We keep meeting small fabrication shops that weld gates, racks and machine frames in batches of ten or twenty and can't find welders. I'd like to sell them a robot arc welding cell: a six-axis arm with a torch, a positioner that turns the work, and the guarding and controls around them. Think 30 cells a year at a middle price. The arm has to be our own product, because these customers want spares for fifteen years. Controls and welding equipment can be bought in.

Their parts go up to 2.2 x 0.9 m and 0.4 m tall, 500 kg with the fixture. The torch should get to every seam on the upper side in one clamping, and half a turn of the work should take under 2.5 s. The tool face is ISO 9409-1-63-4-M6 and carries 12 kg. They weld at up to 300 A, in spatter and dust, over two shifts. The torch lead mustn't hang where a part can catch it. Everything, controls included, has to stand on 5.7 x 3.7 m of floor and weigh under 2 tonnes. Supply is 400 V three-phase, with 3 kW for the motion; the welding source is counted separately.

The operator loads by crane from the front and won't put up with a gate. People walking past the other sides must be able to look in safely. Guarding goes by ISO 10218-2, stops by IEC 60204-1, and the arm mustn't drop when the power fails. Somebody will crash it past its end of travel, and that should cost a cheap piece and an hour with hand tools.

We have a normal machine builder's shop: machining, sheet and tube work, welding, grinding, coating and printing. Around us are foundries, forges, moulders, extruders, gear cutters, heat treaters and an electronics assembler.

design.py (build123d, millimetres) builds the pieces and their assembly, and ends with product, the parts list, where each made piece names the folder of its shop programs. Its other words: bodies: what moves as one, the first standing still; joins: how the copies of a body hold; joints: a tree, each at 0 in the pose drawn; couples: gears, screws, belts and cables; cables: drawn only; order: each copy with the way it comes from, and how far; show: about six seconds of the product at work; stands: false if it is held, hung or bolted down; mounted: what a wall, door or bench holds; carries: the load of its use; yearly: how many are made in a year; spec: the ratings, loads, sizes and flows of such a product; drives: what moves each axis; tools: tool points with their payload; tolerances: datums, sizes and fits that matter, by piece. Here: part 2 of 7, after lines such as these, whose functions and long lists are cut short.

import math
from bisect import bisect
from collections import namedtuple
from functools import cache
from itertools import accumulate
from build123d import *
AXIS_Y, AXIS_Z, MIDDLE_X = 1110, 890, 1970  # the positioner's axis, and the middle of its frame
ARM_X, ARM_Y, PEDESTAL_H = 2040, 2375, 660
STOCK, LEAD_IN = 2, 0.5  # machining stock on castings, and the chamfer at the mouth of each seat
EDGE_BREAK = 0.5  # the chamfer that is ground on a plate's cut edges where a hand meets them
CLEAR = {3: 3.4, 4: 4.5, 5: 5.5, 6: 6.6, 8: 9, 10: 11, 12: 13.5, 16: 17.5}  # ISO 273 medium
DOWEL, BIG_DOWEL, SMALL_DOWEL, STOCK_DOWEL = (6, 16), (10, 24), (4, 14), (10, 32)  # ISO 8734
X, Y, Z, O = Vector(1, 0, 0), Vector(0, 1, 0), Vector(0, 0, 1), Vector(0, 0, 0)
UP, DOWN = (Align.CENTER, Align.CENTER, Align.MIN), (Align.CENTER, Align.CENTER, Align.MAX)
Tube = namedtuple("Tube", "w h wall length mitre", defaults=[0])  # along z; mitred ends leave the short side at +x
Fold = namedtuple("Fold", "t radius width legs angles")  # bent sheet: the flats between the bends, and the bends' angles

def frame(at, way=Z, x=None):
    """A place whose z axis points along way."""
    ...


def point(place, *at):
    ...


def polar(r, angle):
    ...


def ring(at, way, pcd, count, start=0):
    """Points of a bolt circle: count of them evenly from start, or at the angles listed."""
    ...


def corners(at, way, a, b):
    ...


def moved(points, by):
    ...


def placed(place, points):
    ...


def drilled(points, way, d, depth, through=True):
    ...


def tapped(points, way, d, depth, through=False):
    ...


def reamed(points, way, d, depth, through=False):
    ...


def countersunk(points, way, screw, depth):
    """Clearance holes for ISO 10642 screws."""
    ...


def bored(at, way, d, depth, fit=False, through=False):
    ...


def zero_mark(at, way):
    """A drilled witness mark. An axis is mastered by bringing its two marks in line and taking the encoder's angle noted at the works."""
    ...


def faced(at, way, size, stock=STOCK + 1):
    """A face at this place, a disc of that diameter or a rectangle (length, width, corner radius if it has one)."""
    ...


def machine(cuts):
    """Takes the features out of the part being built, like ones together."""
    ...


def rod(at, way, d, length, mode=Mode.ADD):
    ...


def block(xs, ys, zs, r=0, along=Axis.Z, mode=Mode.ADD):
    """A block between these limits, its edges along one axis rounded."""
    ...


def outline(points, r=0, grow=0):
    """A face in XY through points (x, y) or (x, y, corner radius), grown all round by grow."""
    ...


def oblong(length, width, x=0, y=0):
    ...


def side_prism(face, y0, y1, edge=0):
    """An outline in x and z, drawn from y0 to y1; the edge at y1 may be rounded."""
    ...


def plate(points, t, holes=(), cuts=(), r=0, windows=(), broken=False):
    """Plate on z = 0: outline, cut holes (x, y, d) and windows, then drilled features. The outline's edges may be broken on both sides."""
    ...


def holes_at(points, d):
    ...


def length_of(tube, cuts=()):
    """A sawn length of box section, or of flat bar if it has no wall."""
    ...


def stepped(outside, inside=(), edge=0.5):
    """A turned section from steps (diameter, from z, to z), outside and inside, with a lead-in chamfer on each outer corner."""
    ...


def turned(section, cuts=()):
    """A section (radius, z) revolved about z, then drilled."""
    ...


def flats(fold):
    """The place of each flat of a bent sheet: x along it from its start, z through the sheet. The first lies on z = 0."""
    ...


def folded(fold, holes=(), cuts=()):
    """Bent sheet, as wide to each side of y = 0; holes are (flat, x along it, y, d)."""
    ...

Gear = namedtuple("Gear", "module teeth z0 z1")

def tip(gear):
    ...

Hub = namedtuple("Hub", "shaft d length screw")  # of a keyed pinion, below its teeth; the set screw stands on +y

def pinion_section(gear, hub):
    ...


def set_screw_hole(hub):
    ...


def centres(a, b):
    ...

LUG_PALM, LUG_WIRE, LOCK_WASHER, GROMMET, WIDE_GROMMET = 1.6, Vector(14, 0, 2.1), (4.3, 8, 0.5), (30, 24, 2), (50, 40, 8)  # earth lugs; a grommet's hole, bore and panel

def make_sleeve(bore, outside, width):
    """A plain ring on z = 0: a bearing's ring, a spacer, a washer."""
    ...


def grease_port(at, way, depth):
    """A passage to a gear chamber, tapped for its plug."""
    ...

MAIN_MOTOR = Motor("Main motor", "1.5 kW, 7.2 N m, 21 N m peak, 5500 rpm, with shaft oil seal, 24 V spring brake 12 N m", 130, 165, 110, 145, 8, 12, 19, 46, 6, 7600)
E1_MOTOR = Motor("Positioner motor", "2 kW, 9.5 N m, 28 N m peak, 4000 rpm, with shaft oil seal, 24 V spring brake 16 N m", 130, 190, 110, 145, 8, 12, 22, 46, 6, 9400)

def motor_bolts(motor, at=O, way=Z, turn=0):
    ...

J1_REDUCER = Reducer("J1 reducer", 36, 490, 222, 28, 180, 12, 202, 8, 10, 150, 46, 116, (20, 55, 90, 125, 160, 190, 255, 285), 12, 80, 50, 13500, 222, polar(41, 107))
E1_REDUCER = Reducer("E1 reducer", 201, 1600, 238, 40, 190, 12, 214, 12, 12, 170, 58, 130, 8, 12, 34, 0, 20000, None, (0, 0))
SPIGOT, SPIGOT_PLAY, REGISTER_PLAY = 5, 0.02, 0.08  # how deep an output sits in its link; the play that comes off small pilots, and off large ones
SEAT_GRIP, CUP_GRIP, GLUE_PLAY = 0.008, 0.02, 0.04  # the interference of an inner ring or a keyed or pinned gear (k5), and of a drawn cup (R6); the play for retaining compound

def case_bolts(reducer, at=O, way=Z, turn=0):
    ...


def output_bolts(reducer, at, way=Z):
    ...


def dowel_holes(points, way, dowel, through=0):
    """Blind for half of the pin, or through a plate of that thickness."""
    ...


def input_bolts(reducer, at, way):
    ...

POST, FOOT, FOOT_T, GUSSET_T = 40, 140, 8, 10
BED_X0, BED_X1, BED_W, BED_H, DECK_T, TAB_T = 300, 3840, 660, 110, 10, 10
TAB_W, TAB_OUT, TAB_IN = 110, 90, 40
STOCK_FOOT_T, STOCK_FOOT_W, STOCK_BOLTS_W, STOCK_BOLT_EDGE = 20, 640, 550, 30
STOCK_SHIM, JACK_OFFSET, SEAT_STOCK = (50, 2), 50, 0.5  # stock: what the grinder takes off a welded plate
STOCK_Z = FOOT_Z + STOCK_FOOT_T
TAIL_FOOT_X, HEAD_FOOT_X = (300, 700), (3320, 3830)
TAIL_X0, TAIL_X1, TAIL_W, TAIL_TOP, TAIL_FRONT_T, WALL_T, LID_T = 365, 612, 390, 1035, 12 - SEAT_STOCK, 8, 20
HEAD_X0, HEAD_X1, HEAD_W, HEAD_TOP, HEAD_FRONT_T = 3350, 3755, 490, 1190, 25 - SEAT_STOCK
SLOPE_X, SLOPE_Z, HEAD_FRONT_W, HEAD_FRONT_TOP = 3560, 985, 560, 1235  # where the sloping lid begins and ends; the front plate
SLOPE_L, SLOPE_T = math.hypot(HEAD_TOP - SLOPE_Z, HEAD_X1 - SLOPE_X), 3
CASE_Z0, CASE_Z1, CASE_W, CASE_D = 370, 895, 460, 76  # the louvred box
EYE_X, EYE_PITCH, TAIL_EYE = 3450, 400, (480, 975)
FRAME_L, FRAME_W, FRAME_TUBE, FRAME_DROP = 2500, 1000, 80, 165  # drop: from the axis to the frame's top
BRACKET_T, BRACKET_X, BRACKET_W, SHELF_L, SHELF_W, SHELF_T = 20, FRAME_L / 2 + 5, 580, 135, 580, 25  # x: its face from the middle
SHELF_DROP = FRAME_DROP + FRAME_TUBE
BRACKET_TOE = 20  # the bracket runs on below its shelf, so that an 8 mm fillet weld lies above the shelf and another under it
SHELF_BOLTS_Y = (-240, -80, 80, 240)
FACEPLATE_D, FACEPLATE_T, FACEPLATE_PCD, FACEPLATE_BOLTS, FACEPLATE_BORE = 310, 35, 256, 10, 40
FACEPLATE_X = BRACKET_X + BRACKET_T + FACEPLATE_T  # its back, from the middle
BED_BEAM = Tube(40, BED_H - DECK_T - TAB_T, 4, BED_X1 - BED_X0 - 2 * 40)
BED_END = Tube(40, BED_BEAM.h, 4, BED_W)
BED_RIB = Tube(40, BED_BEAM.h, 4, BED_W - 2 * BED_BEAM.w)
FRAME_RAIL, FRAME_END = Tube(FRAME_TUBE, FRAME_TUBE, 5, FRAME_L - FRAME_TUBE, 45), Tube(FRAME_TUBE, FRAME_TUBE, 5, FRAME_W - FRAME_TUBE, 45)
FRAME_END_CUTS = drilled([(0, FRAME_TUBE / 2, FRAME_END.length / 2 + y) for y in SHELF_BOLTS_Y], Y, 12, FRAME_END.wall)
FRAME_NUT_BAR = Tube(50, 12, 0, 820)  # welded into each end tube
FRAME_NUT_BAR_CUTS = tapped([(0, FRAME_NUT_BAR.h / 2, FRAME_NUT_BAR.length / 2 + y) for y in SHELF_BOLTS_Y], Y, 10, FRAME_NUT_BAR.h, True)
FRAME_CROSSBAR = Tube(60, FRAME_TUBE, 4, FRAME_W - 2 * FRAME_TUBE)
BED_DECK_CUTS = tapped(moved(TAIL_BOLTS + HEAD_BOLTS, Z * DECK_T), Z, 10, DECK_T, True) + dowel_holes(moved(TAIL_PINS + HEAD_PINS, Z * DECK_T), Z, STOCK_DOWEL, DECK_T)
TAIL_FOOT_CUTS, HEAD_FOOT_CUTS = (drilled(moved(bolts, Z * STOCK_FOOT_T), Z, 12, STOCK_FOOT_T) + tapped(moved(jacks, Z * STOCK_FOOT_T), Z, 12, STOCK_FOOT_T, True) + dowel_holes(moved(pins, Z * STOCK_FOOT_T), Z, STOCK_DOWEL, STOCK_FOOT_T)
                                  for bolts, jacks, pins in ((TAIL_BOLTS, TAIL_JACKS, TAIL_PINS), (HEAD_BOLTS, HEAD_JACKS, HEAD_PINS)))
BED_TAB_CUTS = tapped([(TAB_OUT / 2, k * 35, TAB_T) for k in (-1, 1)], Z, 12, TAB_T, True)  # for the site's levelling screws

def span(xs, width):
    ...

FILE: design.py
def make_bed_deck():
    return plate(span((BED_X0, BED_X1), BED_W), DECK_T, cuts=BED_DECK_CUTS, r=2, broken=True)


def make_bed_beam():
    return length_of(BED_BEAM)


def make_bed_end():
    return length_of(BED_END)


def make_bed_rib():
    return length_of(BED_RIB)


def make_bed_tab():
    return plate(span((-TAB_IN, TAB_OUT), TAB_W), TAB_T, [(TAB_OUT / 2, 0, 18)], BED_TAB_CUTS, 6)


def make_stock_shim():
    side, t = STOCK_SHIM
    return plate(oblong(side, side) + [(-side / 2, 6.5), (6.5, 6.5), (6.5, -6.5), (-side / 2, -6.5)], t, r=3)


def make_tail_foot():
    return plate(span(TAIL_FOOT_X, STOCK_FOOT_W), STOCK_FOOT_T, cuts=TAIL_FOOT_CUTS, r=4, broken=True)


def make_head_foot():
    return plate(span(HEAD_FOOT_X, STOCK_FOOT_W), STOCK_FOOT_T, cuts=HEAD_FOOT_CUTS, r=4, broken=True)


def wall(width, z0, z1):
    """The outline of an upright plate that faces along the axis: y across from the middle, then the height above the floor."""
    return oblong(width, z1 - z0, 0, (z0 + z1) / 2)


# The tail bearing and the drive
HOUSING_D, TAIL_FLANGE_T, TAIL_BOSS_D, TAIL_BOSS_L, TAIL_PCD = 295, 22, 120, 64, 250
TAIL_BEARING, TAIL_BEARING_Z, TAIL_SEAL, TAIL_END_CAP = (50, 90, 23), -42, (60, 80, 8), (90, 10)  # bearing 22210, whose outer ring floats; z from the column's face
BRUSH_R, BRUSH_D, HOLDER_D, HOLDER_END = 110, 32, 40, -32  # the earth brush, below the axis
DRIVE_FLANGE_T, DRIVE_BOSS_D, DRIVE_PCD, DRIVE_L = HEAD_X0 - MIDDLE_X - FACEPLATE_X + SPIGOT - E1_REDUCER.out_z, 250, 276, 47
TAIL_GRIP, SPINDLE_BORE, SPINDLE_END, END_PLATE_T, END_PLATE_PCD = 0.02, 25, TAIL_BEARING_Z + 0.5, 5, 38
SPINDLE_FACE = MIDDLE_X - FACEPLATE_X + SPIGOT - TAIL_X1
TAIL_UNIT_PINS, DRIVE_PINS = ring(O, Z, TAIL_PCD, 2, 30), ring(O, Z, DRIVE_PCD, 2, 15)
TAIL_FRONT_CUTS = tapped(ring((0, AXIS_Z, TAIL_FRONT_T), Z, TAIL_PCD, 6), Z, 10, TAIL_FRONT_T, True) + dowel_holes(moved(TAIL_UNIT_PINS, Vector(0, AXIS_Z, TAIL_FRONT_T)), Z, BIG_DOWEL, TAIL_FRONT_T)
HEAD_FRONT_CUTS = tapped(ring((0, AXIS_Z, HEAD_FRONT_T), Z, DRIVE_PCD, 12), Z, 10, HEAD_FRONT_T, True) + reamed(moved(DRIVE_PINS, Vector(0, AXIS_Z, HEAD_FRONT_T)), Z, BIG_DOWEL[0], BIG_DOWEL[1] / 2)
HATCH, HATCH_Z, HATCH_T, EARTH_SOCKET_Z, EARTH_SOCKET_L = (260, 290), 860, 3, 300, 24  # in the tailstock's back
HATCH_SCREWS, EARTH_SOCKET_SCREWS = corners(O, Z, HATCH[0] + 20, HATCH[1] - 50), [X * -24, X * 24]
TAIL_BACK_CUTS = tapped(moved(HATCH_SCREWS, Vector(0, HATCH_Z, WALL_T)) + moved(EARTH_SOCKET_SCREWS, Vector(0, EARTH_SOCKET_Z, WALL_T)), Z, 5, WALL_T, True)
TAIL_PORT, TAIL_PORT_D, HEAD_PORT = (480, 228), 62, (3560, 820)
TAIL_SIDE_CUTS = tapped([(TAIL_PORT[0] + i * 60, TAIL_PORT[1] + j * 25, WALL_T) for i in (-1, 1) for j in range(-2, 3)], Z, 5, WALL_T, True)  # for a gland plate
BEARING_HOUSING_PROFILE = stepped([(TAIL_BOSS_D, -TAIL_BOSS_L, 0), (HOUSING_D, 0, TAIL_FLANGE_T)],
                                  [(TAIL_BEARING[1], -TAIL_BOSS_L, -14), (68, -14, TAIL_FLANGE_T - TAIL_SEAL[2]), (TAIL_SEAL[1], TAIL_FLANGE_T - TAIL_SEAL[2], TAIL_FLANGE_T)], 1)
BEARING_HOUSING_CUTS = (drilled(ring(Z * TAIL_FLANGE_T, Z, TAIL_PCD, 6), Z, CLEAR[10], TAIL_FLANGE_T) + bored((0, -BRUSH_R, TAIL_FLANGE_T), Z, HOLDER_D, TAIL_FLANGE_T, True, True)
                        + dowel_holes(moved(TAIL_UNIT_PINS, Z * TAIL_FLANGE_T), Z, BIG_DOWEL, TAIL_FLANGE_T))
BEARING_HOUSING_JIG_CUTS = tapped([(0, -HOUSING_D / 2, TAIL_FLANGE_T / 2)], -Y, 6, (HOUSING_D - HOLDER_D) / 2 - BRUSH_R + 1, True)
TAIL_SPINDLE_PROFILE = stepped([(TAIL_BEARING[0] + TAIL_GRIP, SPINDLE_END, TAIL_BEARING_Z + TAIL_BEARING[2]), (TAIL_SEAL[0], TAIL_BEARING_Z + TAIL_BEARING[2], SPINDLE_FACE - 25), (E1_REDUCER.out_d - REGISTER_PLAY, SPINDLE_FACE - 25, SPINDLE_FACE)],
                               [(SPINDLE_BORE, SPINDLE_END, SPINDLE_FACE)], 1)
TAIL_SPINDLE_CUTS = tapped(output_bolts(E1_REDUCER, Z * SPINDLE_FACE), Z, E1_REDUCER.out_screw, 25, True) + tapped(ring(Z * SPINDLE_END, -Z, END_PLATE_PCD, 3), -Z, 5, 13)
DRIVE_HOUSING_PROFILE = stepped([(DRIVE_BOSS_D, -DRIVE_L, -DRIVE_FLANGE_T), (HOUSING_D, -DRIVE_FLANGE_T, 0)], [(E1_MOTOR.pilot, -DRIVE_L, -E1_REDUCER.pilot_h - 2), (E1_REDUCER.pilot, -E1_REDUCER.pilot_h - 2, 0)], 1)
DRIVE_PORTS = grease_port((0, 80, -DRIVE_L), -Z, DRIVE_L - E1_REDUCER.pilot_h - 2)  # the inlet; old grease leaves where the faceplate's end cap sits
DRIVE_HOUSING_CUTS = (drilled(ring(O, Z, DRIVE_PCD, 12), Z, CLEAR[10], DRIVE_FLANGE_T) + dowel_holes(DRIVE_PINS, Z, BIG_DOWEL, DRIVE_FLANGE_T) + tapped(case_bolts(E1_REDUCER), Z, E1_REDUCER.screw, 22)
                      + tapped(motor_bolts(E1_MOTOR, Z * -DRIVE_L, -Z), -Z, E1_MOTOR.screw, 16) + DRIVE_PORTS + zero_mark((0, -HOUSING_D / 2, -5), -Y))
FACEPLATE_WEB, DRIVE_END_CAP = FACEPLATE_T - 13, (FACEPLATE_BORE, 7)  # the floor of the recess for the screws' heads; the cap that keeps the reducer's grease in
FACEPLATE_PROFILE = stepped([(FACEPLATE_D, 0, FACEPLATE_T)], [(E1_REDUCER.out_d, 0, SPIGOT), (FACEPLATE_BORE, SPIGOT, FACEPLATE_WEB), (160, FACEPLATE_WEB, FACEPLATE_T)], 1)
# The welding current passes none of the painted joints: a strap leads it from a bare bar under the frame's end to the bare back of the tail faceplate. The bar's second hole takes the fixture's lead.
STRAP_STUD, STRAP_LUG, EARTH_BAR, EARTH_BAR_Y, EARTH_BAR_STUDS = Vector(0, -145, 0), (25, 5, 42, 18), Tube(50, 15, 0, 110), 360, (-25, 25)  # lug: width, palm, reach, barrel
EARTH_BAR_CUTS = tapped([(0, EARTH_BAR.h / 2, EARTH_BAR.length / 2 + y) for y in EARTH_BAR_STUDS], Y, 8, EARTH_BAR.h, True)
FACEPLATE_CUTS = (drilled(output_bolts(E1_REDUCER, Z * FACEPLATE_WEB), Z, CLEAR[E1_REDUCER.out_screw], FACEPLATE_WEB - SPIGOT)
                  + tapped(ring(Z * FACEPLATE_T, Z, FACEPLATE_PCD, FACEPLATE_BOLTS, 90), Z, 12, 24) + tapped([STRAP_STUD], -Z, 8, 16) + zero_mark((0, FACEPLATE_D / 2, 5), Y))
BRACKET_BOLTS = ring(Z * BRACKET_T, Z, FACEPLATE_PCD, FACEPLATE_BOLTS, 90)
DROP_BRACKET_CUTS = countersunk(BRACKET_BOLTS, Z, 12, BRACKET_T)


def make_tail_front():
    return plate(wall(TAIL_W, STOCK_Z, TAIL_TOP - WALL_T), TAIL_FRONT_T, [(0, AXIS_Z, TAIL_BOSS_D + 1), (0, AXIS_Z - BRUSH_R, HOLDER_D + 2)], TAIL_FRONT_CUTS, broken=True)


def make_tail_back():
    return plate(wall(TAIL_W, STOCK_Z, TAIL_TOP - WALL_T), WALL_T, [(0, EARTH_SOCKET_Z, 26)], TAIL_BACK_CUTS, windows=[outline(oblong(*HATCH, 0, HATCH_Z), 10)], broken=True)


def make_tail_hatch():
    return plate(oblong(HATCH[0] + 40, HATCH[1] + 24), HATCH_T, holes_at(HATCH_SCREWS, 6.6), r=8, broken=True)


def make_earth_socket():
    with BuildPart() as socket:
        block((-32, 32), (-18, 18), (0, 5), 8)
        rod(Z * 5, Z, 32, 25)
        rod(O, -Z, 24, EARTH_SOCKET_L)
        machine(drilled(moved(EARTH_SOCKET_SCREWS, Z * 5), Z, CLEAR[5], 5) + drilled([Z * 30], Z, 13, 28))
    return socket.part


def make_tail_side():
    return plate([(TAIL_X0 + WALL_T, STOCK_Z), (TAIL_X1 - TAIL_FRONT_T, STOCK_Z), (TAIL_X1 - TAIL_FRONT_T, TAIL_TOP - WALL_T), (TAIL_X0 + WALL_T, TAIL_TOP - WALL_T)],
                 WALL_T, [(*TAIL_PORT, TAIL_PORT_D), (*TAIL_EYE, 13)], TAIL_SIDE_CUTS, broken=True)


def make_tail_top():
    return plate(span((TAIL_X0, TAIL_X1), TAIL_W), WALL_T, broken=True)


def make_bearing_housing():
    return turned(BEARING_HOUSING_PROFILE, BEARING_HOUSING_CUTS + BEARING_HOUSING_JIG_CUTS)


def make_tail_spindle():
    return turned(TAIL_SPINDLE_PROFILE, TAIL_SPINDLE_CUTS)


def make_spindle_end_plate():
    return plate(Face(Wire.make_circle(TAIL_SEAL[0] / 2)), END_PLATE_T, holes_at(ring(O, Z, END_PLATE_PCD, 3), 6))


def make_earth_brush_holder():
    """An insulated cartridge with its spring and terminal"""
    return turned(stepped([(16, HOLDER_END, -20), (HOLDER_D - REGISTER_PLAY, -20, TAIL_FLANGE_T + 18)]), bored(Z * (TAIL_FLANGE_T + 18), Z, BRUSH_D + 0.1, TAIL_FLANGE_T + 8))


def make_earth_brush():
    return turned(stepped([(BRUSH_D, 10, SPINDLE_FACE - SPIGOT)]))


def make_drive_housing():
    return turned(DRIVE_HOUSING_PROFILE, DRIVE_HOUSING_CUTS)


def make_faceplate():
    return turned(FACEPLATE_PROFILE, FACEPLATE_CUTS)


def make_drop_bracket():
    r, low = FACEPLATE_D / 2, -SHELF_DROP - SHELF_T - BRACKET_TOE
    points = [(-BRACKET_W / 2, low), (BRACKET_W / 2, low), (BRACKET_W / 2, -SHELF_DROP + 10), (r, -5), (r, r, r), (-r, r, r), (-r, -5), (-BRACKET_W / 2, -SHELF_DROP + 10)]
    return plate(points, BRACKET_T, [(0, 0, FACEPLATE_BORE)], DROP_BRACKET_CUTS, broken=True)


SHELF_BOLTS = [Vector(BRACKET_X - FRAME_L / 2 + FRAME_TUBE / 2, y, 0) for y in SHELF_BOLTS_Y]
BRACKET_SHELF_CUTS = drilled(moved(SHELF_BOLTS, Z * SHELF_T), Z, 12, SHELF_T)


def make_bracket_shelf():
    return plate([(0, -SHELF_W / 2), (SHELF_L, -SHELF_W / 2, 12), (SHELF_L, SHELF_W / 2, 12), (0, SHELF_W / 2)], SHELF_T, cuts=BRACKET_SHELF_CUTS, broken=True)


def make_frame_rail():
    return length_of(FRAME_RAIL)


def make_frame_end():
    return length_of(FRAME_END, FRAME_END_CUTS)


def make_frame_nut_bar():
    return length_of(FRAME_NUT_BAR, FRAME_NUT_BAR_CUTS)


def make_earth_bar():
    return length_of(EARTH_BAR, EARTH_BAR_CUTS)


def make_strap_lug():
    """The cable leaves along +x."""
    w, t, reach, barrel = STRAP_LUG
    with BuildPart() as lug:
        Cylinder(w / 2, t, align=UP)
        block((0, reach / 2), (-w / 2, w / 2), (0, t))
        block((reach / 2 - 2, reach), (-barrel / 2, barrel / 2), (0, barrel), 5, Axis.X)
        Cylinder(4.2, t, align=UP, mode=Mode.SUBTRACT)
    return lug.part


def make_frame_crossbar():
    return length_of(FRAME_CROSSBAR)


HEAD_INSIDE = HEAD_W - 2 * WALL_T
HEAD_TOP_CUTS = tapped([(EYE_X, k * EYE_PITCH / 2, LID_T) for k in (-1, 0, 1)], Z, 16, LID_T, True) + tapped([(EYE_X + 65, 0, LID_T)], Z, 8, LID_T, True)
LID_SCREWS_X, LEDGE_W, LEDGE_T = (45, SLOPE_L - 45), 30, 8
LID_LEDGE = Tube(LEDGE_W, LEDGE_T, 0, 230)
LID_LEDGE_CUTS = tapped([(0, LEDGE_T / 2, x - (SLOPE_L - LID_LEDGE.length) / 2) for x in LID_SCREWS_X], Y, 5, LEDGE_T, True)
LID_SCREWS = [Vector(x, k * (HEAD_INSIDE - LEDGE_W) / 2, 0) for x in LID_SCREWS_X for k in (-1, 1)]
AMPLIFIER_AT, AMPLIFIER, HEAD_EARTH_AT, HEAD_INLET_AT, HEAD_OUTLET_AT, HEAD_SOCKET_AT = (-90, 620), (150, 260, 60), (60, 560), (110, 440), (110, 760), (0, 250)
BOARD_L, BOARD_W, BOARD_T, BOARD_HOLES, STANDOFF, HEAD_BOARD_AT = 130, 60, 1.6, (122, 52), 8, (144, 600)  # the brake boards in the arm's base and in the headstock's box
BOARD_INLET, BOARD_STOPS, BOARD_RETURNS, BOARD_OUTPUTS = (-22, 22), (-44, 22), (30, 22), [(-13 + 12 * k, -20) for k in range(6)]
AMPLIFIER_BOLTS = corners((*AMPLIFIER_AT, WALL_T), Z, AMPLIFIER[0] - 30, AMPLIFIER[1] + 16)
SOCKET_BOLTS, SOCKET_WINDOW = (103, 32), (82, 35)  # heavy-duty connector, size 16 B
HEAD_BACK_CUTS = (tapped(AMPLIFIER_BOLTS, Z, 5, WALL_T, True) + tapped(corners((*HEAD_BOARD_AT, WALL_T), Z, *BOARD_HOLES[::-1]), Z, 3, WALL_T, True) + tapped([(*HEAD_EARTH_AT, WALL_T), *corners((*HEAD_SOCKET_AT, WALL_T), Z, *SOCKET_BOLTS)], Z, 4, WALL_T, True))
LOUVRE_COVER = Fold(1.5, 1.5, CASE_Z1 - CASE_Z0, (CASE_D - 3, CASE_W - 6, CASE_D - 3), (90, 90))
LOUVRE, LOUVRE_PITCH, LOUVRE_COUNT, LOUVRE_LOW = (44, 10, 4), (60, 22), (5, 14), 90  # length, width, height; the lowest row above the box's foot
CASE_SCREW_X = 40
CASE_SHELF_CUTS = [c for k in (-1, 1) for c in tapped([(CASE_SCREW_X, k * (CASE_W / 2 - LOUVRE_COVER.t), WALL_T / 2)], Y * k, 4, 10)]
LOUVRE_COVER_HOLES = [(flat, x, k * (LOUVRE_COVER.width - WALL_T) / 2, 4.5) for flat, x in ((0, CASE_SCREW_X), (2, LOUVRE_COVER.legs[2] - CASE_SCREW_X)) for k in (-1, 1)]
LOUVRES = [(LOUVRE_COVER.legs[1] / 2 + (i - (LOUVRE_COUNT[0] - 1) / 2) * LOUVRE_PITCH[0], LOUVRE_LOW - LOUVRE_COVER.width / 2 + j * LOUVRE_PITCH[1]) for i in range(LOUVRE_COUNT[0]) for j in range(LOUVRE_COUNT[1])]


def make_head_front():
    w, top = HEAD_FRONT_W / 2, HEAD_FRONT_TOP
    return plate([(-w, STOCK_Z), (w, STOCK_Z), (w, top - 40), (w - 30, top), (30 - w, top), (-w, top - 40)], HEAD_FRONT_T, [(0, AXIS_Z, DRIVE_BOSS_D + 1)], HEAD_FRONT_CUTS, broken=True)


def make_head_side():
    x0 = HEAD_X0 + HEAD_FRONT_T
    return plate([(x0, STOCK_Z), (HEAD_X1, STOCK_Z), (HEAD_X1, SLOPE_Z), (SLOPE_X, HEAD_TOP), (x0, HEAD_TOP)], WALL_T, [(*HEAD_PORT, 20)], broken=True)


def make_head_top():
    return plate(span((HEAD_X0 + HEAD_FRONT_T, SLOPE_X), HEAD_INSIDE), LID_T, cuts=HEAD_TOP_CUTS, broken=True)


def make_head_back():
    return plate(wall(HEAD_INSIDE, STOCK_Z, SLOPE_Z), WALL_T, [(*at, WIDE_GROMMET[0]) for at in (HEAD_INLET_AT, HEAD_OUTLET_AT)], HEAD_BACK_CUTS, windows=[outline(oblong(*SOCKET_WINDOW, *HEAD_SOCKET_AT), 4)], broken=True)


def make_lid_ledge():
    return length_of(LID_LEDGE, LID_LEDGE_CUTS)


def make_head_lid():
    return plate(span((0, SLOPE_L), HEAD_W), SLOPE_T, holes_at(LID_SCREWS, 6.6), r=2, broken=True)


def make_case_shelf():
    t = LOUVRE_COVER.t
    return plate([(0, t - CASE_W / 2), (CASE_D - t, t - CASE_W / 2, 4), (CASE_D - t, CASE_W / 2 - t, 4), (0, CASE_W / 2 - t)], WALL_T, cuts=CASE_SHELF_CUTS)


def louvre_cover_rim():
    """The cover's outer face seen from its end: each flat and bend as (start, middle, end, radius), in x and z."""
    fold, runs = LOUVRE_COVER, []
    r = fold.radius + fold.t
    for place, leg, angle in zip(flats(fold), fold.legs, (*fold.angles, 0)):
        runs.append((*(point(place, leg * k / 2, 0, 0) for k in range(3)), 0))
        if angle:
            runs.append((*(point(place * Pos(leg, 0, r) * Rot(0, -angle * k / 2, 0), 0, 0, -r) for k in range(3)), r))
    return [(*((p.X, p.Z) for p in run[:3]), run[3]) for run in runs]


def make_louvre_cover():
    """The louvres stand out from the middle flat and open downward. The outer edges at the top and the foot are broken."""
    (l, w, h), t, place = LOUVRE, LOUVRE_COVER.t, flats(LOUVRE_COVER)[1]

    def hood(z):
        a, b, c, d, e, f = (-l / 2, -w / 2, z), (l / 2, -w / 2, z), (l / 2, w / 2, z), (-l / 2, w / 2, z), (h - l / 2, -w / 2, z - h), (l / 2 - h, -w / 2, z - h)
        return Solid(Shell([Face(Wire.make_polygon(side)) for side in ((a, b, c, d), (a, e, f, b), (a, d, e), (b, f, c), (d, c, f, e))])).fix()
    with BuildPart() as cover:
        add(folded(LOUVRE_COVER, LOUVRE_COVER_HOLES))
        outside = [Vector(x, side * LOUVRE_COVER.width / 2, z) for _, (x, z), _, _ in louvre_cover_rim() for side in (-1, 1)]
        chamfer([min(cover.edges(), key=lambda e: (e @ 0.5 - p).length) for p in outside], EDGE_BREAK)
        with Locations(*[place * Pos(x, y, 0) for x, y in LOUVRES]):
            add(hood(0))
            add(hood(t), mode=Mode.SUBTRACT)
    return cover.part


def make_amplifier():
    w, h, d = AMPLIFIER
    with BuildPart() as amplifier:
        block((-w / 2, w / 2), (-h / 2 - 16, h / 2 + 16), (0, 3))
        block((-w / 2, w / 2), (-h / 2, h / 2), (3, d), 3)
        machine(drilled(corners(Z * 3, Z, w - 30, h + 16), Z, CLEAR[5], 3))
    return amplifier.part


def make_brake_board():
    return plate(oblong(BOARD_L, BOARD_W), BOARD_T, holes_at(corners(O, Z, *BOARD_HOLES), 3.2), r=2)


def make_standoff():
    return make_sleeve(3.2, 6, STANDOFF)


def make_connector_socket():
    """The bulkhead housing of a heavy-duty rectangular connector, size 16 B, with its keyed insert."""
    with BuildPart() as socket:
        block((-57.5, 57.5), (-21.5, 21.5), (0, 4), 3)
        block((-46.5, 46.5), (-21.5, 21.5), (4, 24), 5)
        machine(drilled(corners(Z * 4, Z, *SOCKET_BOLTS), Z, CLEAR[4], 4))
    return socket.part


def make_connector_hood():
    with BuildPart() as hood:
        block((-46.5, 46.5), (-21.5, 21.5), (24, 78), 5)
        for x in (-22, 22):
            with BuildSketch(Plane(origin=(x, 0, 78))):
                RegularPolygon(18, 6)
            extrude(amount=14)
            rod((x, 0, 92), Z, 26, 12)
            rod((x, 0, 96), Z, 14, 8, Mode.SUBTRACT)
    return hood.part


# ---------------------------------------------------------------- pedestal, cleaner, button post, table
PEDESTAL_PLATE, PEDESTAL_TOP, PEDESTAL_T, COLUMN_W, ARM_FOOT_BOLTS = 550, 380, 20, 280, 300
SEAT_T, FOOT_PINS = PEDESTAL_T - SEAT_STOCK, [Vector(k * 60, k * -140, 0) for k in (-1, 1)]  # the top is ground flat after welding, and two dowels locate the arm
PEDESTAL_COLUMN = Tube(COLUMN_W, COLUMN_W, 8, PEDESTAL_H - PEDESTAL_T - SEAT_T)
PEDESTAL_TOP_CUTS = (tapped(corners(Z * SEAT_T, Z, ARM_FOOT_BOLTS, ARM_FOOT_BOLTS), Z, 16, SEAT_T, True) + reamed(moved(FOOT_PINS, Z * SEAT_T), Z, BIG_DOWEL[0], BIG_DOWEL[1] / 2)
                     + tapped(corners(Z * SEAT_T, Z, PEDESTAL_TOP - 24, PEDESTAL_TOP - 24), Z, 8, SEAT_T, True))
COLUMN_CORNER = math.sqrt(2) * (COLUMN_W / 2 - 2 * PEDESTAL_COLUMN.wall) + 2 * PEDESTAL_COLUMN.wall


def make_pedestal_foot():
    return plate(oblong(PEDESTAL_PLATE, PEDESTAL_PLATE), PEDESTAL_T, holes_at(corners(O, Z, 480, 480), 22) + [(0, 0, 100)], r=8, broken=True)


def make_pedestal_column():
    return length_of(PEDESTAL_COLUMN)


def make_pedestal_gusset():
    return plate([(0, 0), (100, 0), (100, 10), (10, 200), (0, 200)], GUSSET_T)


def make_pedestal_top():
    """The J1 motor drops into the notch when it is drawn out"""
    return plate(oblong(PEDESTAL_TOP, PEDESTAL_TOP) + [(-PEDESTAL_TOP / 2, 50), (50, 50, 40), (50, -50, 40), (-PEDESTAL_TOP / 2, -50)], SEAT_T, cuts=PEDESTAL_TOP_CUTS, r=8, broken=True)


CLEANER_AT, CLEANER_FOOT_T, CLEANER_Z, CLEANER_W, CLEANER_T, CLEANER_FLOOR_T = (657, 2370), 10, 585, 290, 3, 6
CLEANER_BACK, CLEANER_STEP, CLEANER_FRONT, CLEANER_HIGH, CLEANER_LOW = -45, 30, 125, 325, 272  # x from the post; heights of the two decks
CLEANER_POST = Tube(70, 70, 3, CLEANER_Z - CLEANER_FOOT_T)
BEND = 2 * CLEANER_T
CLEANER_BACK_SHEET = Fold(CLEANER_T, CLEANER_T, CLEANER_W - 2 * CLEANER_T, (CLEANER_HIGH - CLEANER_FLOOR_T - BEND, CLEANER_STEP - CLEANER_BACK - 2 * BEND, CLEANER_HIGH - CLEANER_LOW - BEND), (90, 90))
CLEANER_FRONT_SHEET = Fold(CLEANER_T, CLEANER_T, CLEANER_BACK_SHEET.width, (CLEANER_LOW - CLEANER_FLOOR_T - BEND, CLEANER_FRONT - CLEANER_STEP - CLEANER_T), (90,))
REAMER_X, REAMER_Y, CLAMP_BOLTS_Y = 72, 20, (-114, 114)
CLEANER_FRONT_SHEET_HOLES = [(1, CLEANER_FRONT - BEND - REAMER_X, y, d) for y, d in ((REAMER_Y, 42), *((y, 6) for y in CLAMP_BOLTS_Y))]
DECK_PAD = Tube(20, 8, 0, 30)  # welded under the deck for each screw
DECK_PAD_CUTS = tapped([(0, DECK_PAD.h / 2, DECK_PAD.length / 2)], Y, 5, DECK_PAD.h, True)
TRAY_W, TRAY_Z = 270, 535
CLEANER_TRAY = Fold(1.5, 1.5, TRAY_W, (CLEANER_Z - TRAY_Z - 3, 62, 48), (90, 55))
CLEANER_TRAY_HOLES = [(0, 26, y, 9) for y in (-85, -45)]


def make_cleaner_foot():
    return plate(oblong(200, 200), CLEANER_FOOT_T, holes_at(corners(O, Z, 170, 150), 10), r=12)


def make_cleaner_post():
    return length_of(CLEANER_POST)


def make_cleaner_floor():
    return plate(span((CLEANER_BACK, CLEANER_FRONT), CLEANER_BACK_SHEET.width), CLEANER_FLOOR_T, [(REAMER_X + 6, REAMER_Y, 56), (0, 0, 30)])


def make_cleaner_side():
    return plate([(CLEANER_BACK, 0), (CLEANER_FRONT, 0), (CLEANER_FRONT, CLEANER_LOW, BEND), (CLEANER_STEP, CLEANER_LOW), (CLEANER_STEP, CLEANER_HIGH, BEND), (CLEANER_BACK, CLEANER_HIGH, BEND)], CLEANER_T, [(5, 285, 16)], broken=True)


def make_cleaner_back_sheet():
    return folded(CLEANER_BACK_SHEET)


def make_cleaner_front_sheet():
    return folded(CLEANER_FRONT_SHEET, CLEANER_FRONT_SHEET_HOLES)


def make_deck_pad():
    return length_of(DECK_PAD, DECK_PAD_CUTS)


def make_cleaner_tray():
    return folded(CLEANER_TRAY, CLEANER_TRAY_HOLES)


def make_tray_end():
    """It follows the outside of the tray's three flats."""
    back, floor, lip = flats(CLEANER_TRAY)
    top, bend = point(lip, CLEANER_TRAY.legs[2], 0, 0), CLEANER_TRAY.t + CLEANER_TRAY.radius
    depth = point(floor, 0, 0, 0).X
    toe = point(floor, CLEANER_TRAY.legs[1] + bend * math.tan(math.radians(CLEANER_TRAY.angles[1] / 2)), 0, 0)
    return plate([(0, 0), (depth, 0, bend), (depth, toe.Z, bend), (top.X, top.Z), (0, top.Z)], CLEANER_TRAY.t)


def make_nozzle_clamp():
    """The clamp cylinder, V-jaw and wire cutter of the reaming unit, on the cleaner's deck."""
    with BuildPart() as clamp:
        block((-26, 26), (-105, -20), (0, 46), 4, Axis.Y)
        block((-26, 22), (-122, 122), (0, 10))
        block((-26, -14), (-20, 60), (10, 56))
        block((-26, 22), (45, 72), (10, 56), 3)
        block((-16, 16), (76, 105), (10, 48), 3)
        block((-10, 12), (-20, 2), (18, 42))
        rod((-20, -10, 56), Z, 9, 22)
        rod((0, 92, 48), Z, 14, 16)
        rod((0, REAMER_Y, 0), Z, 18, 10, Mode.SUBTRACT)
        machine(drilled([(0, y, 10) for y in CLAMP_BOLTS_Y], Z, CLEAR[5], 10))
    return clamp.part


def make_reamer_motor():
    """Air motor and lifting cylinder; its exhaust stands out under the box."""
    return turned(stepped([(36, -CLEANER_LOW - 20, -190), (40, -190, 0), (12, 0, 34)]))


BUTTON_POST_AT, BUTTON_FOOT_T, BUTTON_BOX_Z, BUTTON_BOX, BUTTON_PITCH, BUTTON_HOLE = (4412, -8), 8, 825, (200, 150, 100), 48, 22.3
BUTTON_POST = Tube(60, 60, 2, BUTTON_BOX_Z - BUTTON_FOOT_T)
BOX_T, BUTTON_STEM = 2, 40
BUTTON_BOX_TRAY = Fold(BOX_T, BOX_T, BUTTON_BOX[1] - 2 * BOX_T, (BUTTON_BOX[2] - 3 * BOX_T - 2, BUTTON_BOX[0] - 4 * BOX_T, BUTTON_BOX[2] - 3 * BOX_T - 2), (90, 90))
BUTTON_BOX_LID = Fold(BOX_T, BOX_T, BUTTON_BOX[0], (BUTTON_BOX[2] - 2 * BOX_T, BUTTON_BOX[1] - 4 * BOX_T, BUTTON_BOX[2] - 2 * BOX_T), (90, 90))
BUTTONS_X = [(k - 1.5) * BUTTON_PITCH for k in range(4)]
TERMINALS, TERMINALS_Y, TERMINAL_SCREWS_X = (160, 16, 20), 44, (-86, 86)
BUTTON_BOX_TRAY_HOLES = [(1, BUTTON_BOX_TRAY.legs[1] / 2 + x, y, d) for x, y, d in ((0, 0, 40), *((x, TERMINALS_Y, CLEAR[3]) for x in TERMINAL_SCREWS_X))]
BOX_LEDGE, BOX_SCREWS_X = Tube(12, 12, 0, 160), (-65, 65)
BOX_LEDGE_CUTS = tapped([(BOX_LEDGE.w / 2, 0, BOX_LEDGE.length / 2 + x) for x in BOX_SCREWS_X], X, 4, BOX_LEDGE.w, True)
BOX_SCREW_Z = BOX_T + BOX_LEDGE.h / 2
BUTTON_BOX_LID_HOLES = ([(1, BUTTON_BOX_LID.legs[1] / 2, x, BUTTON_HOLE) for x in BUTTONS_X]
                        + [(flat, z, x, 5) for flat, z in ((0, BOX_SCREW_Z), (2, BUTTON_BOX_LID.legs[2] - BOX_SCREW_Z)) for x in BOX_SCREWS_X])


def make_button_foot():
    return plate(oblong(150, 150), BUTTON_FOOT_T, holes_at(corners(O, Z, 120, 120), 11) + [(0, 0, 40)], r=4)


def make_button_post():
    return length_of(BUTTON_POST)


def make_button_box_tray():
    return folded(BUTTON_BOX_TRAY, BUTTON_BOX_TRAY_HOLES)


def make_button_box_lid():
    return folded(BUTTON_BOX_LID, BUTTON_BOX_LID_HOLES)


def make_box_ledge():
    return length_of(BOX_LEDGE, BOX_LEDGE_CUTS)


def make_terminal_strip():
    l, w, h = TERMINALS
    with BuildPart() as strip:
        block((-l / 2, l / 2), (-w / 2, w / 2), (0, h))
        block((TERMINAL_SCREWS_X[0] - 5, TERMINAL_SCREWS_X[1] + 5), (-w / 2, w / 2), (0, 4))
        machine(drilled([(x, 0, 4) for x in TERMINAL_SCREWS_X], Z, CLEAR[3], 4))
    return strip.part


def make_push_button():
    """IEC 60947-5-1, for a 22.3 hole; the panel's face is z = 0."""
    return turned(stepped([(22, -BUTTON_STEM, 0), (30, 0, 24)]))


def make_button_contacts():
    """The contact block, screwed on behind the panel by its ring nut."""
    return turned(stepped([(34, -46, -BOX_T)], [(8, -46, -BUTTON_STEM), (22, -BUTTON_STEM, -BOX_T)]))


TABLE_X, TABLE_Y, TABLE_L, TABLE_W, TABLE_H, SHELF_H, PLATFORM_W, LEG, TABLE_T = 4290, 1012, 735, 800, 700, 150, 410, 25, 3
TABLE_LEG, PLATFORM_LEG = Tube(LEG, LEG, 2, TABLE_H - TABLE_T), Tube(LEG, LEG, 2, SHELF_H - TABLE_T)

TABLE_CROSS_RAIL, TABLE_SIDE_RAIL, PLATFORM_RAIL = Tube(LEG, LEG, 2, TABLE_L - 2 * LEG), Tube(LEG, LEG, 2, TABLE_W - 2 * LEG), Tube(LEG, LEG, 2, PLATFORM_W - LEG)


def make_table_leg():
    return length_of(TABLE_LEG)


def make_platform_leg():
    return length_of(PLATFORM_LEG)


def make_table_cross_rail():
    return length_of(TABLE_CROSS_RAIL)


def make_table_side_rail():
    return length_of(TABLE_SIDE_RAIL)


def make_platform_rail():
    return length_of(PLATFORM_RAIL)


def make_table_top():
    return plate(oblong(TABLE_L, TABLE_W), TABLE_T, r=4, broken=True)


def make_table_shelf():
    a, b, n = TABLE_L / 2, TABLE_W / 2, LEG + 1
    return plate([(n - a, -b), (a - n, -b), (a - n, n - b), (a, n - b), (a, b - n), (a - n, b - n), (a - n, b), (n - a, b), (n - a, b - n), (-a, b - n), (-a, n - b), (n - a, n - b)], TABLE_T, broken=True)


def make_platform_top():
    return plate(oblong(TABLE_L, PLATFORM_W - 1), TABLE_T, r=4, broken=True)


# The controller: x forward from its door's face, y from its left side, z from the table
CONTROLLER_AT, CONTROLLER, CONTROLLER_FEET = (4925, 1140), (470, 600, 500), 12


def make_controller_cabinet():
    d, w, h = CONTROLLER
    top = CONTROLLER_FEET + h
    with BuildPart() as cabinet:
        block((-d, -20), (0, w), (CONTROLLER_FEET, top), 3, Axis.X)
        block((-d - 65, -d), (10, w - 60), (top - 215, top))  # fan unit
        for x in (-d + 50, -70):
            for y in (25, w - 25):
                rod((x, y, 0), Z, 30, CONTROLLER_FEET)
    return cabinet.part


def make_controller_door():
    d, w, h = CONTROLLER
    with BuildPart() as door:
        block((-20, 0), (0, w), (CONTROLLER_FEET, CONTROLLER_FEET + h), 4)
        block((0, 2), (160, 295), (345, 485))  # service flap
        block((0, 2), (515, 595), (40, 345))
        block((0, 2), (20, 100), (165, 245))
        for y in (145, 170, 195, 220):  # cable ports
            block((-6, 0), (y - 8, y + 8), (50, 112), mode=Mode.SUBTRACT)
        rod((0, 25, 265), X, 26, 10)  # lock
    return door.part


def make_controller_panel():
    with BuildPart() as panel:
        block((0, 3), (297, 590), (385, 485))
        for y, z in ((350, 440), (395, 458), (435, 458), (468, 458), (500, 452)):
            rod((3, y, z), X, 24, 14)
        block((0, 8), (530, 575), (347, 385), 3, Axis.X)
    return panel.part


def make_controller_isolator():
    with BuildPart() as isolator:
        block((0, 10), (8, 115), (370, 488), 4, Axis.X)
        rod((10, 60, 428), X, 76, 14)
    return isolator.part


def make_isolator_handle():
    with BuildPart() as handle:
        block((24, 50), (47, 73), (398, 458), 4, Axis.X)
    return handle.part


def make_stop_mushroom():
    return turned(stepped([(52, 0, 3), (24, 3, 22), (40, 22, 38)], edge=1))


# The welding source on its cooler: x forward from the front, y from the middle, z from the platform
WELDER_AT, WELDER_L, WELDER_W, COOLER_H, WELDER_H = (4965, 2040), 640, 230, 290, 780
WELDER_NOSE = [(-90, COOLER_H), (0, COOLER_H), (0, 400), (18, 430), (18, 560), (-50, WELDER_H - 15), (-90, WELDER_H + 8)]
WELDER_BROW = [(-90, WELDER_H + 8), (-90, WELDER_H - 30), (-24, WELDER_H - 30), (-28, WELDER_H - 16)]  # it stands out over the panel, as a handle
PANEL_TILT = math.degrees(math.atan2(68, WELDER_H - 15 - 560))


def make_cooler_case():
    w = WELDER_W / 2
    with BuildPart() as case:
        block((-WELDER_L, -40), (-w, w), (0, COOLER_H), 6, Axis.X)
        for k in range(10):
            block((-600 + 26 * k, -586 + 26 * k), (-w, 3 - w), (35, 215), mode=Mode.SUBTRACT)
        block((-WELDER_L, -40), (-w, 1 - w), (COOLER_H - 32, COOLER_H - 30), mode=Mode.SUBTRACT)  # the side panel's seam
        for x in (-620, -320, -90):  # and its screws
            for z in (20, COOLER_H - 45):
                rod((x, -w, z), -Y, 10, 3)
    return case.part


def make_cooler_front():
    w = WELDER_W / 2
    with BuildPart() as front:
        block((-40, 0), (-w, w), (0, COOLER_H), 12)
        block((-8, 0), (22 - w, w - 22), (20, COOLER_H - 25), mode=Mode.SUBTRACT)
        block((-8, 50), (-28, 28), (135, 180), 10)  # filler neck and cap
        rod((26, 0, 180), Z, 48, 34)
    return front.part


def make_welder_case():
    w = WELDER_W / 2
    with BuildPart() as case:
        block((-WELDER_L, -90), (-w, w), (COOLER_H, WELDER_H - 40))
        for k in range(7):
            for x in (-560, -260):
                block((x, x + 150), (-w, 3 - w), (COOLER_H + 40 + 32 * k, COOLER_H + 54 + 32 * k), mode=Mode.SUBTRACT)
        for x in (-560, -200):  # the side panel's screws
            for z in (COOLER_H + 20, WELDER_H - 55):
                rod((x, -w, z), -Y, 10, 3)
    return case.part


def make_welder_lid():
    w = WELDER_W / 2
    with BuildPart() as lid:
        block((-WELDER_L, -90), (-w, w), (WELDER_H - 40, WELDER_H))
        chamfer(lid.edges().filter_by(Axis.X).group_by(Axis.Z)[-1], 25)
        with Locations(frame((-210, 0, WELDER_H + 18), Y)):
            Torus(18, 5)
    return lid.part


def make_welder_front():
    w = WELDER_W / 2 - 22
    with BuildPart() as front:
        add(side_prism(outline(WELDER_NOSE), -w, w))
        add(side_prism(outline(WELDER_BROW), -w, w))
        for k in range(5):  # air inlet
            block((4, 20), (8 - w, w - 8), (428 + 26 * k, 440 + 26 * k), mode=Mode.SUBTRACT)
        for y in (-55, 0, 55):  # welding sockets
            rod((0, y, 350), X, 40, 16)
            rod((4, y, 350), X, 16, 12, Mode.SUBTRACT)
        for y in (-70, 75):  # capped couplings
            rod((0, y, 392), X, 16, 34)
            rod((34, y, 392), X, 34, 16)
    return front.part


def make_welder_cheek():
    with BuildPart() as cheek:
        add(side_prism(outline(WELDER_NOSE), -11, 11))
        chamfer(cheek.edges().filter_by(Plane.XZ).filter_by(lambda e: e.center().X > -60 and e.center().Z > COOLER_H + 1), 4)
        for k in range(5):  # the air inlet's slats run round the corners
            block((4, 20), (-12, 12), (428 + 26 * k, 440 + 26 * k), mode=Mode.SUBTRACT)
    return cheek.part


def make_welder_panel():
    with BuildPart() as panel:
        block((-80, 80), (25, 190), (0, 3), 6)
        for x in (-45, 15):
            block((x - 18, x + 18), (150, 178), (3, 5))
        for x, y in ((-62, 50), (-62, 85), (-62, 120), (-30, 50), (-30, 120), (35, 50), (62, 50), (35, 120), (62, 120), (60, 165), (2, 85)):
            rod((x, y, 3), Z, 14, 4)
        rod((60, 165, 3), Z, 24, 16)  # dial
    return panel.part


# ---------------------------------------------------------------- the arm. In each link x points forward, y to the arm's left and z up
def two_rounds(r0, centre, r1):
    """The outline round a circle at the origin and a second one."""
    c = Vector(centre)
    toward, open_by = math.degrees(math.atan2(c.Y, c.X)), math.degrees(math.acos((r0 - r1) / c.length))
    near = [Vector(polar(r0, toward + a)) for a in (open_by, 180, -open_by)]
    far = [c + Vector(polar(r1, toward + a)) for a in (-open_by, 0, open_by)]
    return Face(Wire([Edge.make_three_point_arc(*near), Edge.make_line(near[2], far[0]), Edge.make_three_point_arc(*far), Edge.make_line(far[2], near[0])]))


def finished(casting, cuts):
    with BuildPart() as part:
        add(casting)
        machine(cuts)
    return part.part


def at_side(points, y):
    return [Vector(x, y, z) for x, z in points]


COVER_T, LUG_D, LUG_T = 3, 18, 6


def motor_cover(rim, crown, y0, y1, edge, lugs, walls=(COVER_T, COVER_T)):
    """A cup from the outline of its rim at y0 to that of its crown at y1, with lugs for its screws; walls: at the rim and at the crown."""
    def cup(low, high):
        solid = Solid.make_loft([(Plane.XZ.offset(-y) * outline(points, grow=-wall)).outer_wire() for points, y, wall in ((rim, y0 - low / 10, low), (crown, y1 - high, high))], True)
        return solid.fillet(edge - low, solid.faces().sort_by(Axis.Y)[-1].edges())
    with BuildPart() as cover:
        add(cup(0, 0))
        for lug in at_side(lugs, y0):
            rod(lug, Y, LUG_D, LUG_T)
        add(cup(*walls), mode=Mode.SUBTRACT)
    return cover.part


# Base and J1
BASE_FOOT, BASE_FOOT_T, BASE_X, BASE_W, BASE_BOX_H, BASE_WALL = 343, 20, (-182, 168), 236, 203, 8
COLLAR_D, COLLAR_Z, BASE_H = 244, 248, 280
J1_SEAT_Z, J1_MOTOR_Z, DECK_Z = 262, 200, 214
J1_PINION, J1_WHEEL = Gear(2, 22, 0, 24), Gear(2, 74, 0, 20)
J1_MOTOR_X = -centres(J1_PINION, J1_WHEEL)
J1_SLEEVE_D, J1_SEAL = 45, (45, 58, 7)
J1_MARK = 150  # the zero mark's angle
FINGER_R, FINGER_T, FINGER_FOOT, FINGER_Z, FINGER_BOLTS = 138, 20, (108, 28), 237, 80  # from J1 to its inner face; its foot, and the height and pitch of its screws
FINGER_ROOT, FINGER_TIP, FINGER_CAP_T = (30, 38), (12, 71, 97), 2  # widths, and heights above the screws
FINGER_PAD_W, FINGER_PAD_Z = 148, (FINGER_Z - FINGER_FOOT[1] / 2 - 2, FINGER_Z + FINGER_FOOT[1] / 2 + 2)
FINGER_SEAT, FINGER_SCREWS = frame((-FINGER_R, 0, FINGER_Z), -X, -Y), [X * (k * FINGER_BOLTS / 2) for k in (-1, 1)]
STOP_FINGER_CUTS = drilled(moved(FINGER_SCREWS, Z * FINGER_T), Z, 13, FINGER_T)
J1_OUT_Z = J1_SEAT_Z + J1_REDUCER.out_z
PLUG_WALL_X, PLUG_PLATE, PLUG_PLATE_Z, PLUG_Z, BASE_BOARD_Z = 128, (190, 106, 5), 80, 110, 58
PLUG_PLATE_BOLTS, BASE_EARTH_Y = (168, 70), -84
MOTOR_HATCH, MOTOR_HATCH_SCREWS, MOTOR_WAY_W = (180, 204, 3), (160, 140), 140  # the J1 motor comes out on the side toward -x
MOTOR_HATCH_AT = Vector(BASE_X[0], 0, MOTOR_HATCH[1] / 2 + 2)
HOOD_D, HOOD_Z, HOOD_Y, HOOD_FLOOR_Y, HOOD_PCD, BATTERY_Z, BATTERY_BOLTS = 190, 184, 160, 126, 177, 165, 124
FOOT_HOLES = corners(Z * BASE_FOOT_T, Z, 220, ARM_FOOT_BOLTS)
FOOT_JACKS = [Vector(k * 40, k * ARM_FOOT_BOLTS / 2, BASE_FOOT_T) for k in (-1, 1)]  # tapped, to jack the arm off its dowels
BASE_TIES = [p for p in case_bolts(J1_REDUCER, Z * (J1_SEAT_Z + STOCK)) if p.X > J1_MOTOR_X / 2]  # drilled through, to hold the casting by
BASE_CUTS = (faced(O, -Z, (BASE_FOOT + 30, BASE_FOOT + 2)) + dowel_holes(FOOT_PINS, -Z, BIG_DOWEL, BASE_FOOT_T)
             + faced((J1_MOTOR_X, 0, J1_MOTOR_Z), -Z, (134, 134)) + bored((J1_MOTOR_X, 0, J1_MOTOR_Z), -Z, MAIN_MOTOR.pilot, DECK_Z + STOCK - J1_MOTOR_Z, True)
             + [c for p in motor_bolts(MAIN_MOTOR, (J1_MOTOR_X, 0, J1_MOTOR_Z), -Z) for c in tapped([p], -Z, MAIN_MOTOR.screw, DECK_Z - J1_MOTOR_Z + (p.X < J1_MOTOR_X), p.X > J1_MOTOR_X)]
             + bored(Z * (BASE_H + 6), Z, J1_REDUCER.d + 3, BASE_H + 6 - J1_SEAT_Z) + bored(Z * J1_SEAT_Z, Z, J1_REDUCER.pilot, 22, True, True)
             + faced(Z * DECK_Z, Z, 60) + bored(Z * DECK_Z, Z, J1_SLEEVE_D, DECK_Z - BASE_BOX_H, True, True)
             + tapped(case_bolts(J1_REDUCER, Z * J1_SEAT_Z), Z, J1_REDUCER.screw, 17))
BASE_PORTS = grease_port((0, -COLLAR_D / 2, 234), -Y, 32)  # J1's inlet; the grease rises through the reducer to the outlet in the turret
BASE_JIG_CUTS = (drilled(FOOT_HOLES, Z, 6, BASE_FOOT_T + STOCK) + tapped(FOOT_JACKS, Z, 12, BASE_FOOT_T + STOCK, True) + drilled(BASE_TIES, Z, 6.6, J1_SEAT_Z + STOCK - BASE_BOX_H)
                 + drilled(corners(Z * BASE_FOOT_T, Z, ARM_FOOT_BOLTS, ARM_FOOT_BOLTS), Z, 18, BASE_FOOT_T + STOCK)
                 + tapped(corners((PLUG_WALL_X, 0, PLUG_PLATE_Z), X, *PLUG_PLATE_BOLTS), X, 5, BASE_WALL, True)
                 + tapped(ring((0, HOOD_Y, HOOD_Z), Y, HOOD_PCD, 4, 45), Y, 4, 10)
                 + tapped([(k * BATTERY_BOLTS / 2, HOOD_FLOOR_Y, BATTERY_Z) for k in (-1, 1)], Y, 4, 10)
                 + tapped([(PLUG_WALL_X, BASE_EARTH_Y, PLUG_PLATE_Z)], X, 4, BASE_WALL, True) + tapped(corners(MOTOR_HATCH_AT, -X, *MOTOR_HATCH_SCREWS), -X, 5, BASE_WALL, True)
                 + tapped(placed(FINGER_SEAT, FINGER_SCREWS), -X, 12, 23) + BASE_PORTS + zero_mark((*polar(COLLAR_D / 2, J1_MARK), BASE_H - 5), Vector(polar(1, J1_MARK))))
J1_SLEEVE_PROFILE = stepped([(J1_SLEEVE_D - GLUE_PLAY, BASE_BOX_H - DECK_Z, 0), (52, 0, 3), (J1_SLEEVE_D, 3, J1_OUT_Z + 12 - DECK_Z)], [(40, BASE_BOX_H - DECK_Z, J1_OUT_Z + 12 - DECK_Z)])
J1_PINION_HUB = Hub(MAIN_MOTOR.shaft, 35, 14, 6)
J1_PINION_PROFILE, J1_PINION_CUTS = pinion_section(J1_PINION, J1_PINION_HUB), set_screw_hole(J1_PINION_HUB)
J1_WHEEL_PROFILE = stepped([(tip(J1_WHEEL), 0, J1_WHEEL.z1)], [(J1_REDUCER.bore + 6, 0, J1_WHEEL.z1)])
J1_WHEEL_CUTS = drilled(input_bolts(J1_REDUCER, Z * J1_WHEEL.z1, Z), Z, CLEAR[6], J1_WHEEL.z1)
CONNECTOR_PLATE_CUTS = (tapped(corners((0, PLUG_Z - PLUG_PLATE_Z, PLUG_PLATE[2]), Z, *SOCKET_BOLTS), Z, 4, PLUG_PLATE[2], True)
                        + tapped(corners((0, BASE_BOARD_Z - PLUG_PLATE_Z, PLUG_PLATE[2]), Z, *BOARD_HOLES), Z, 3, PLUG_PLATE[2], True))
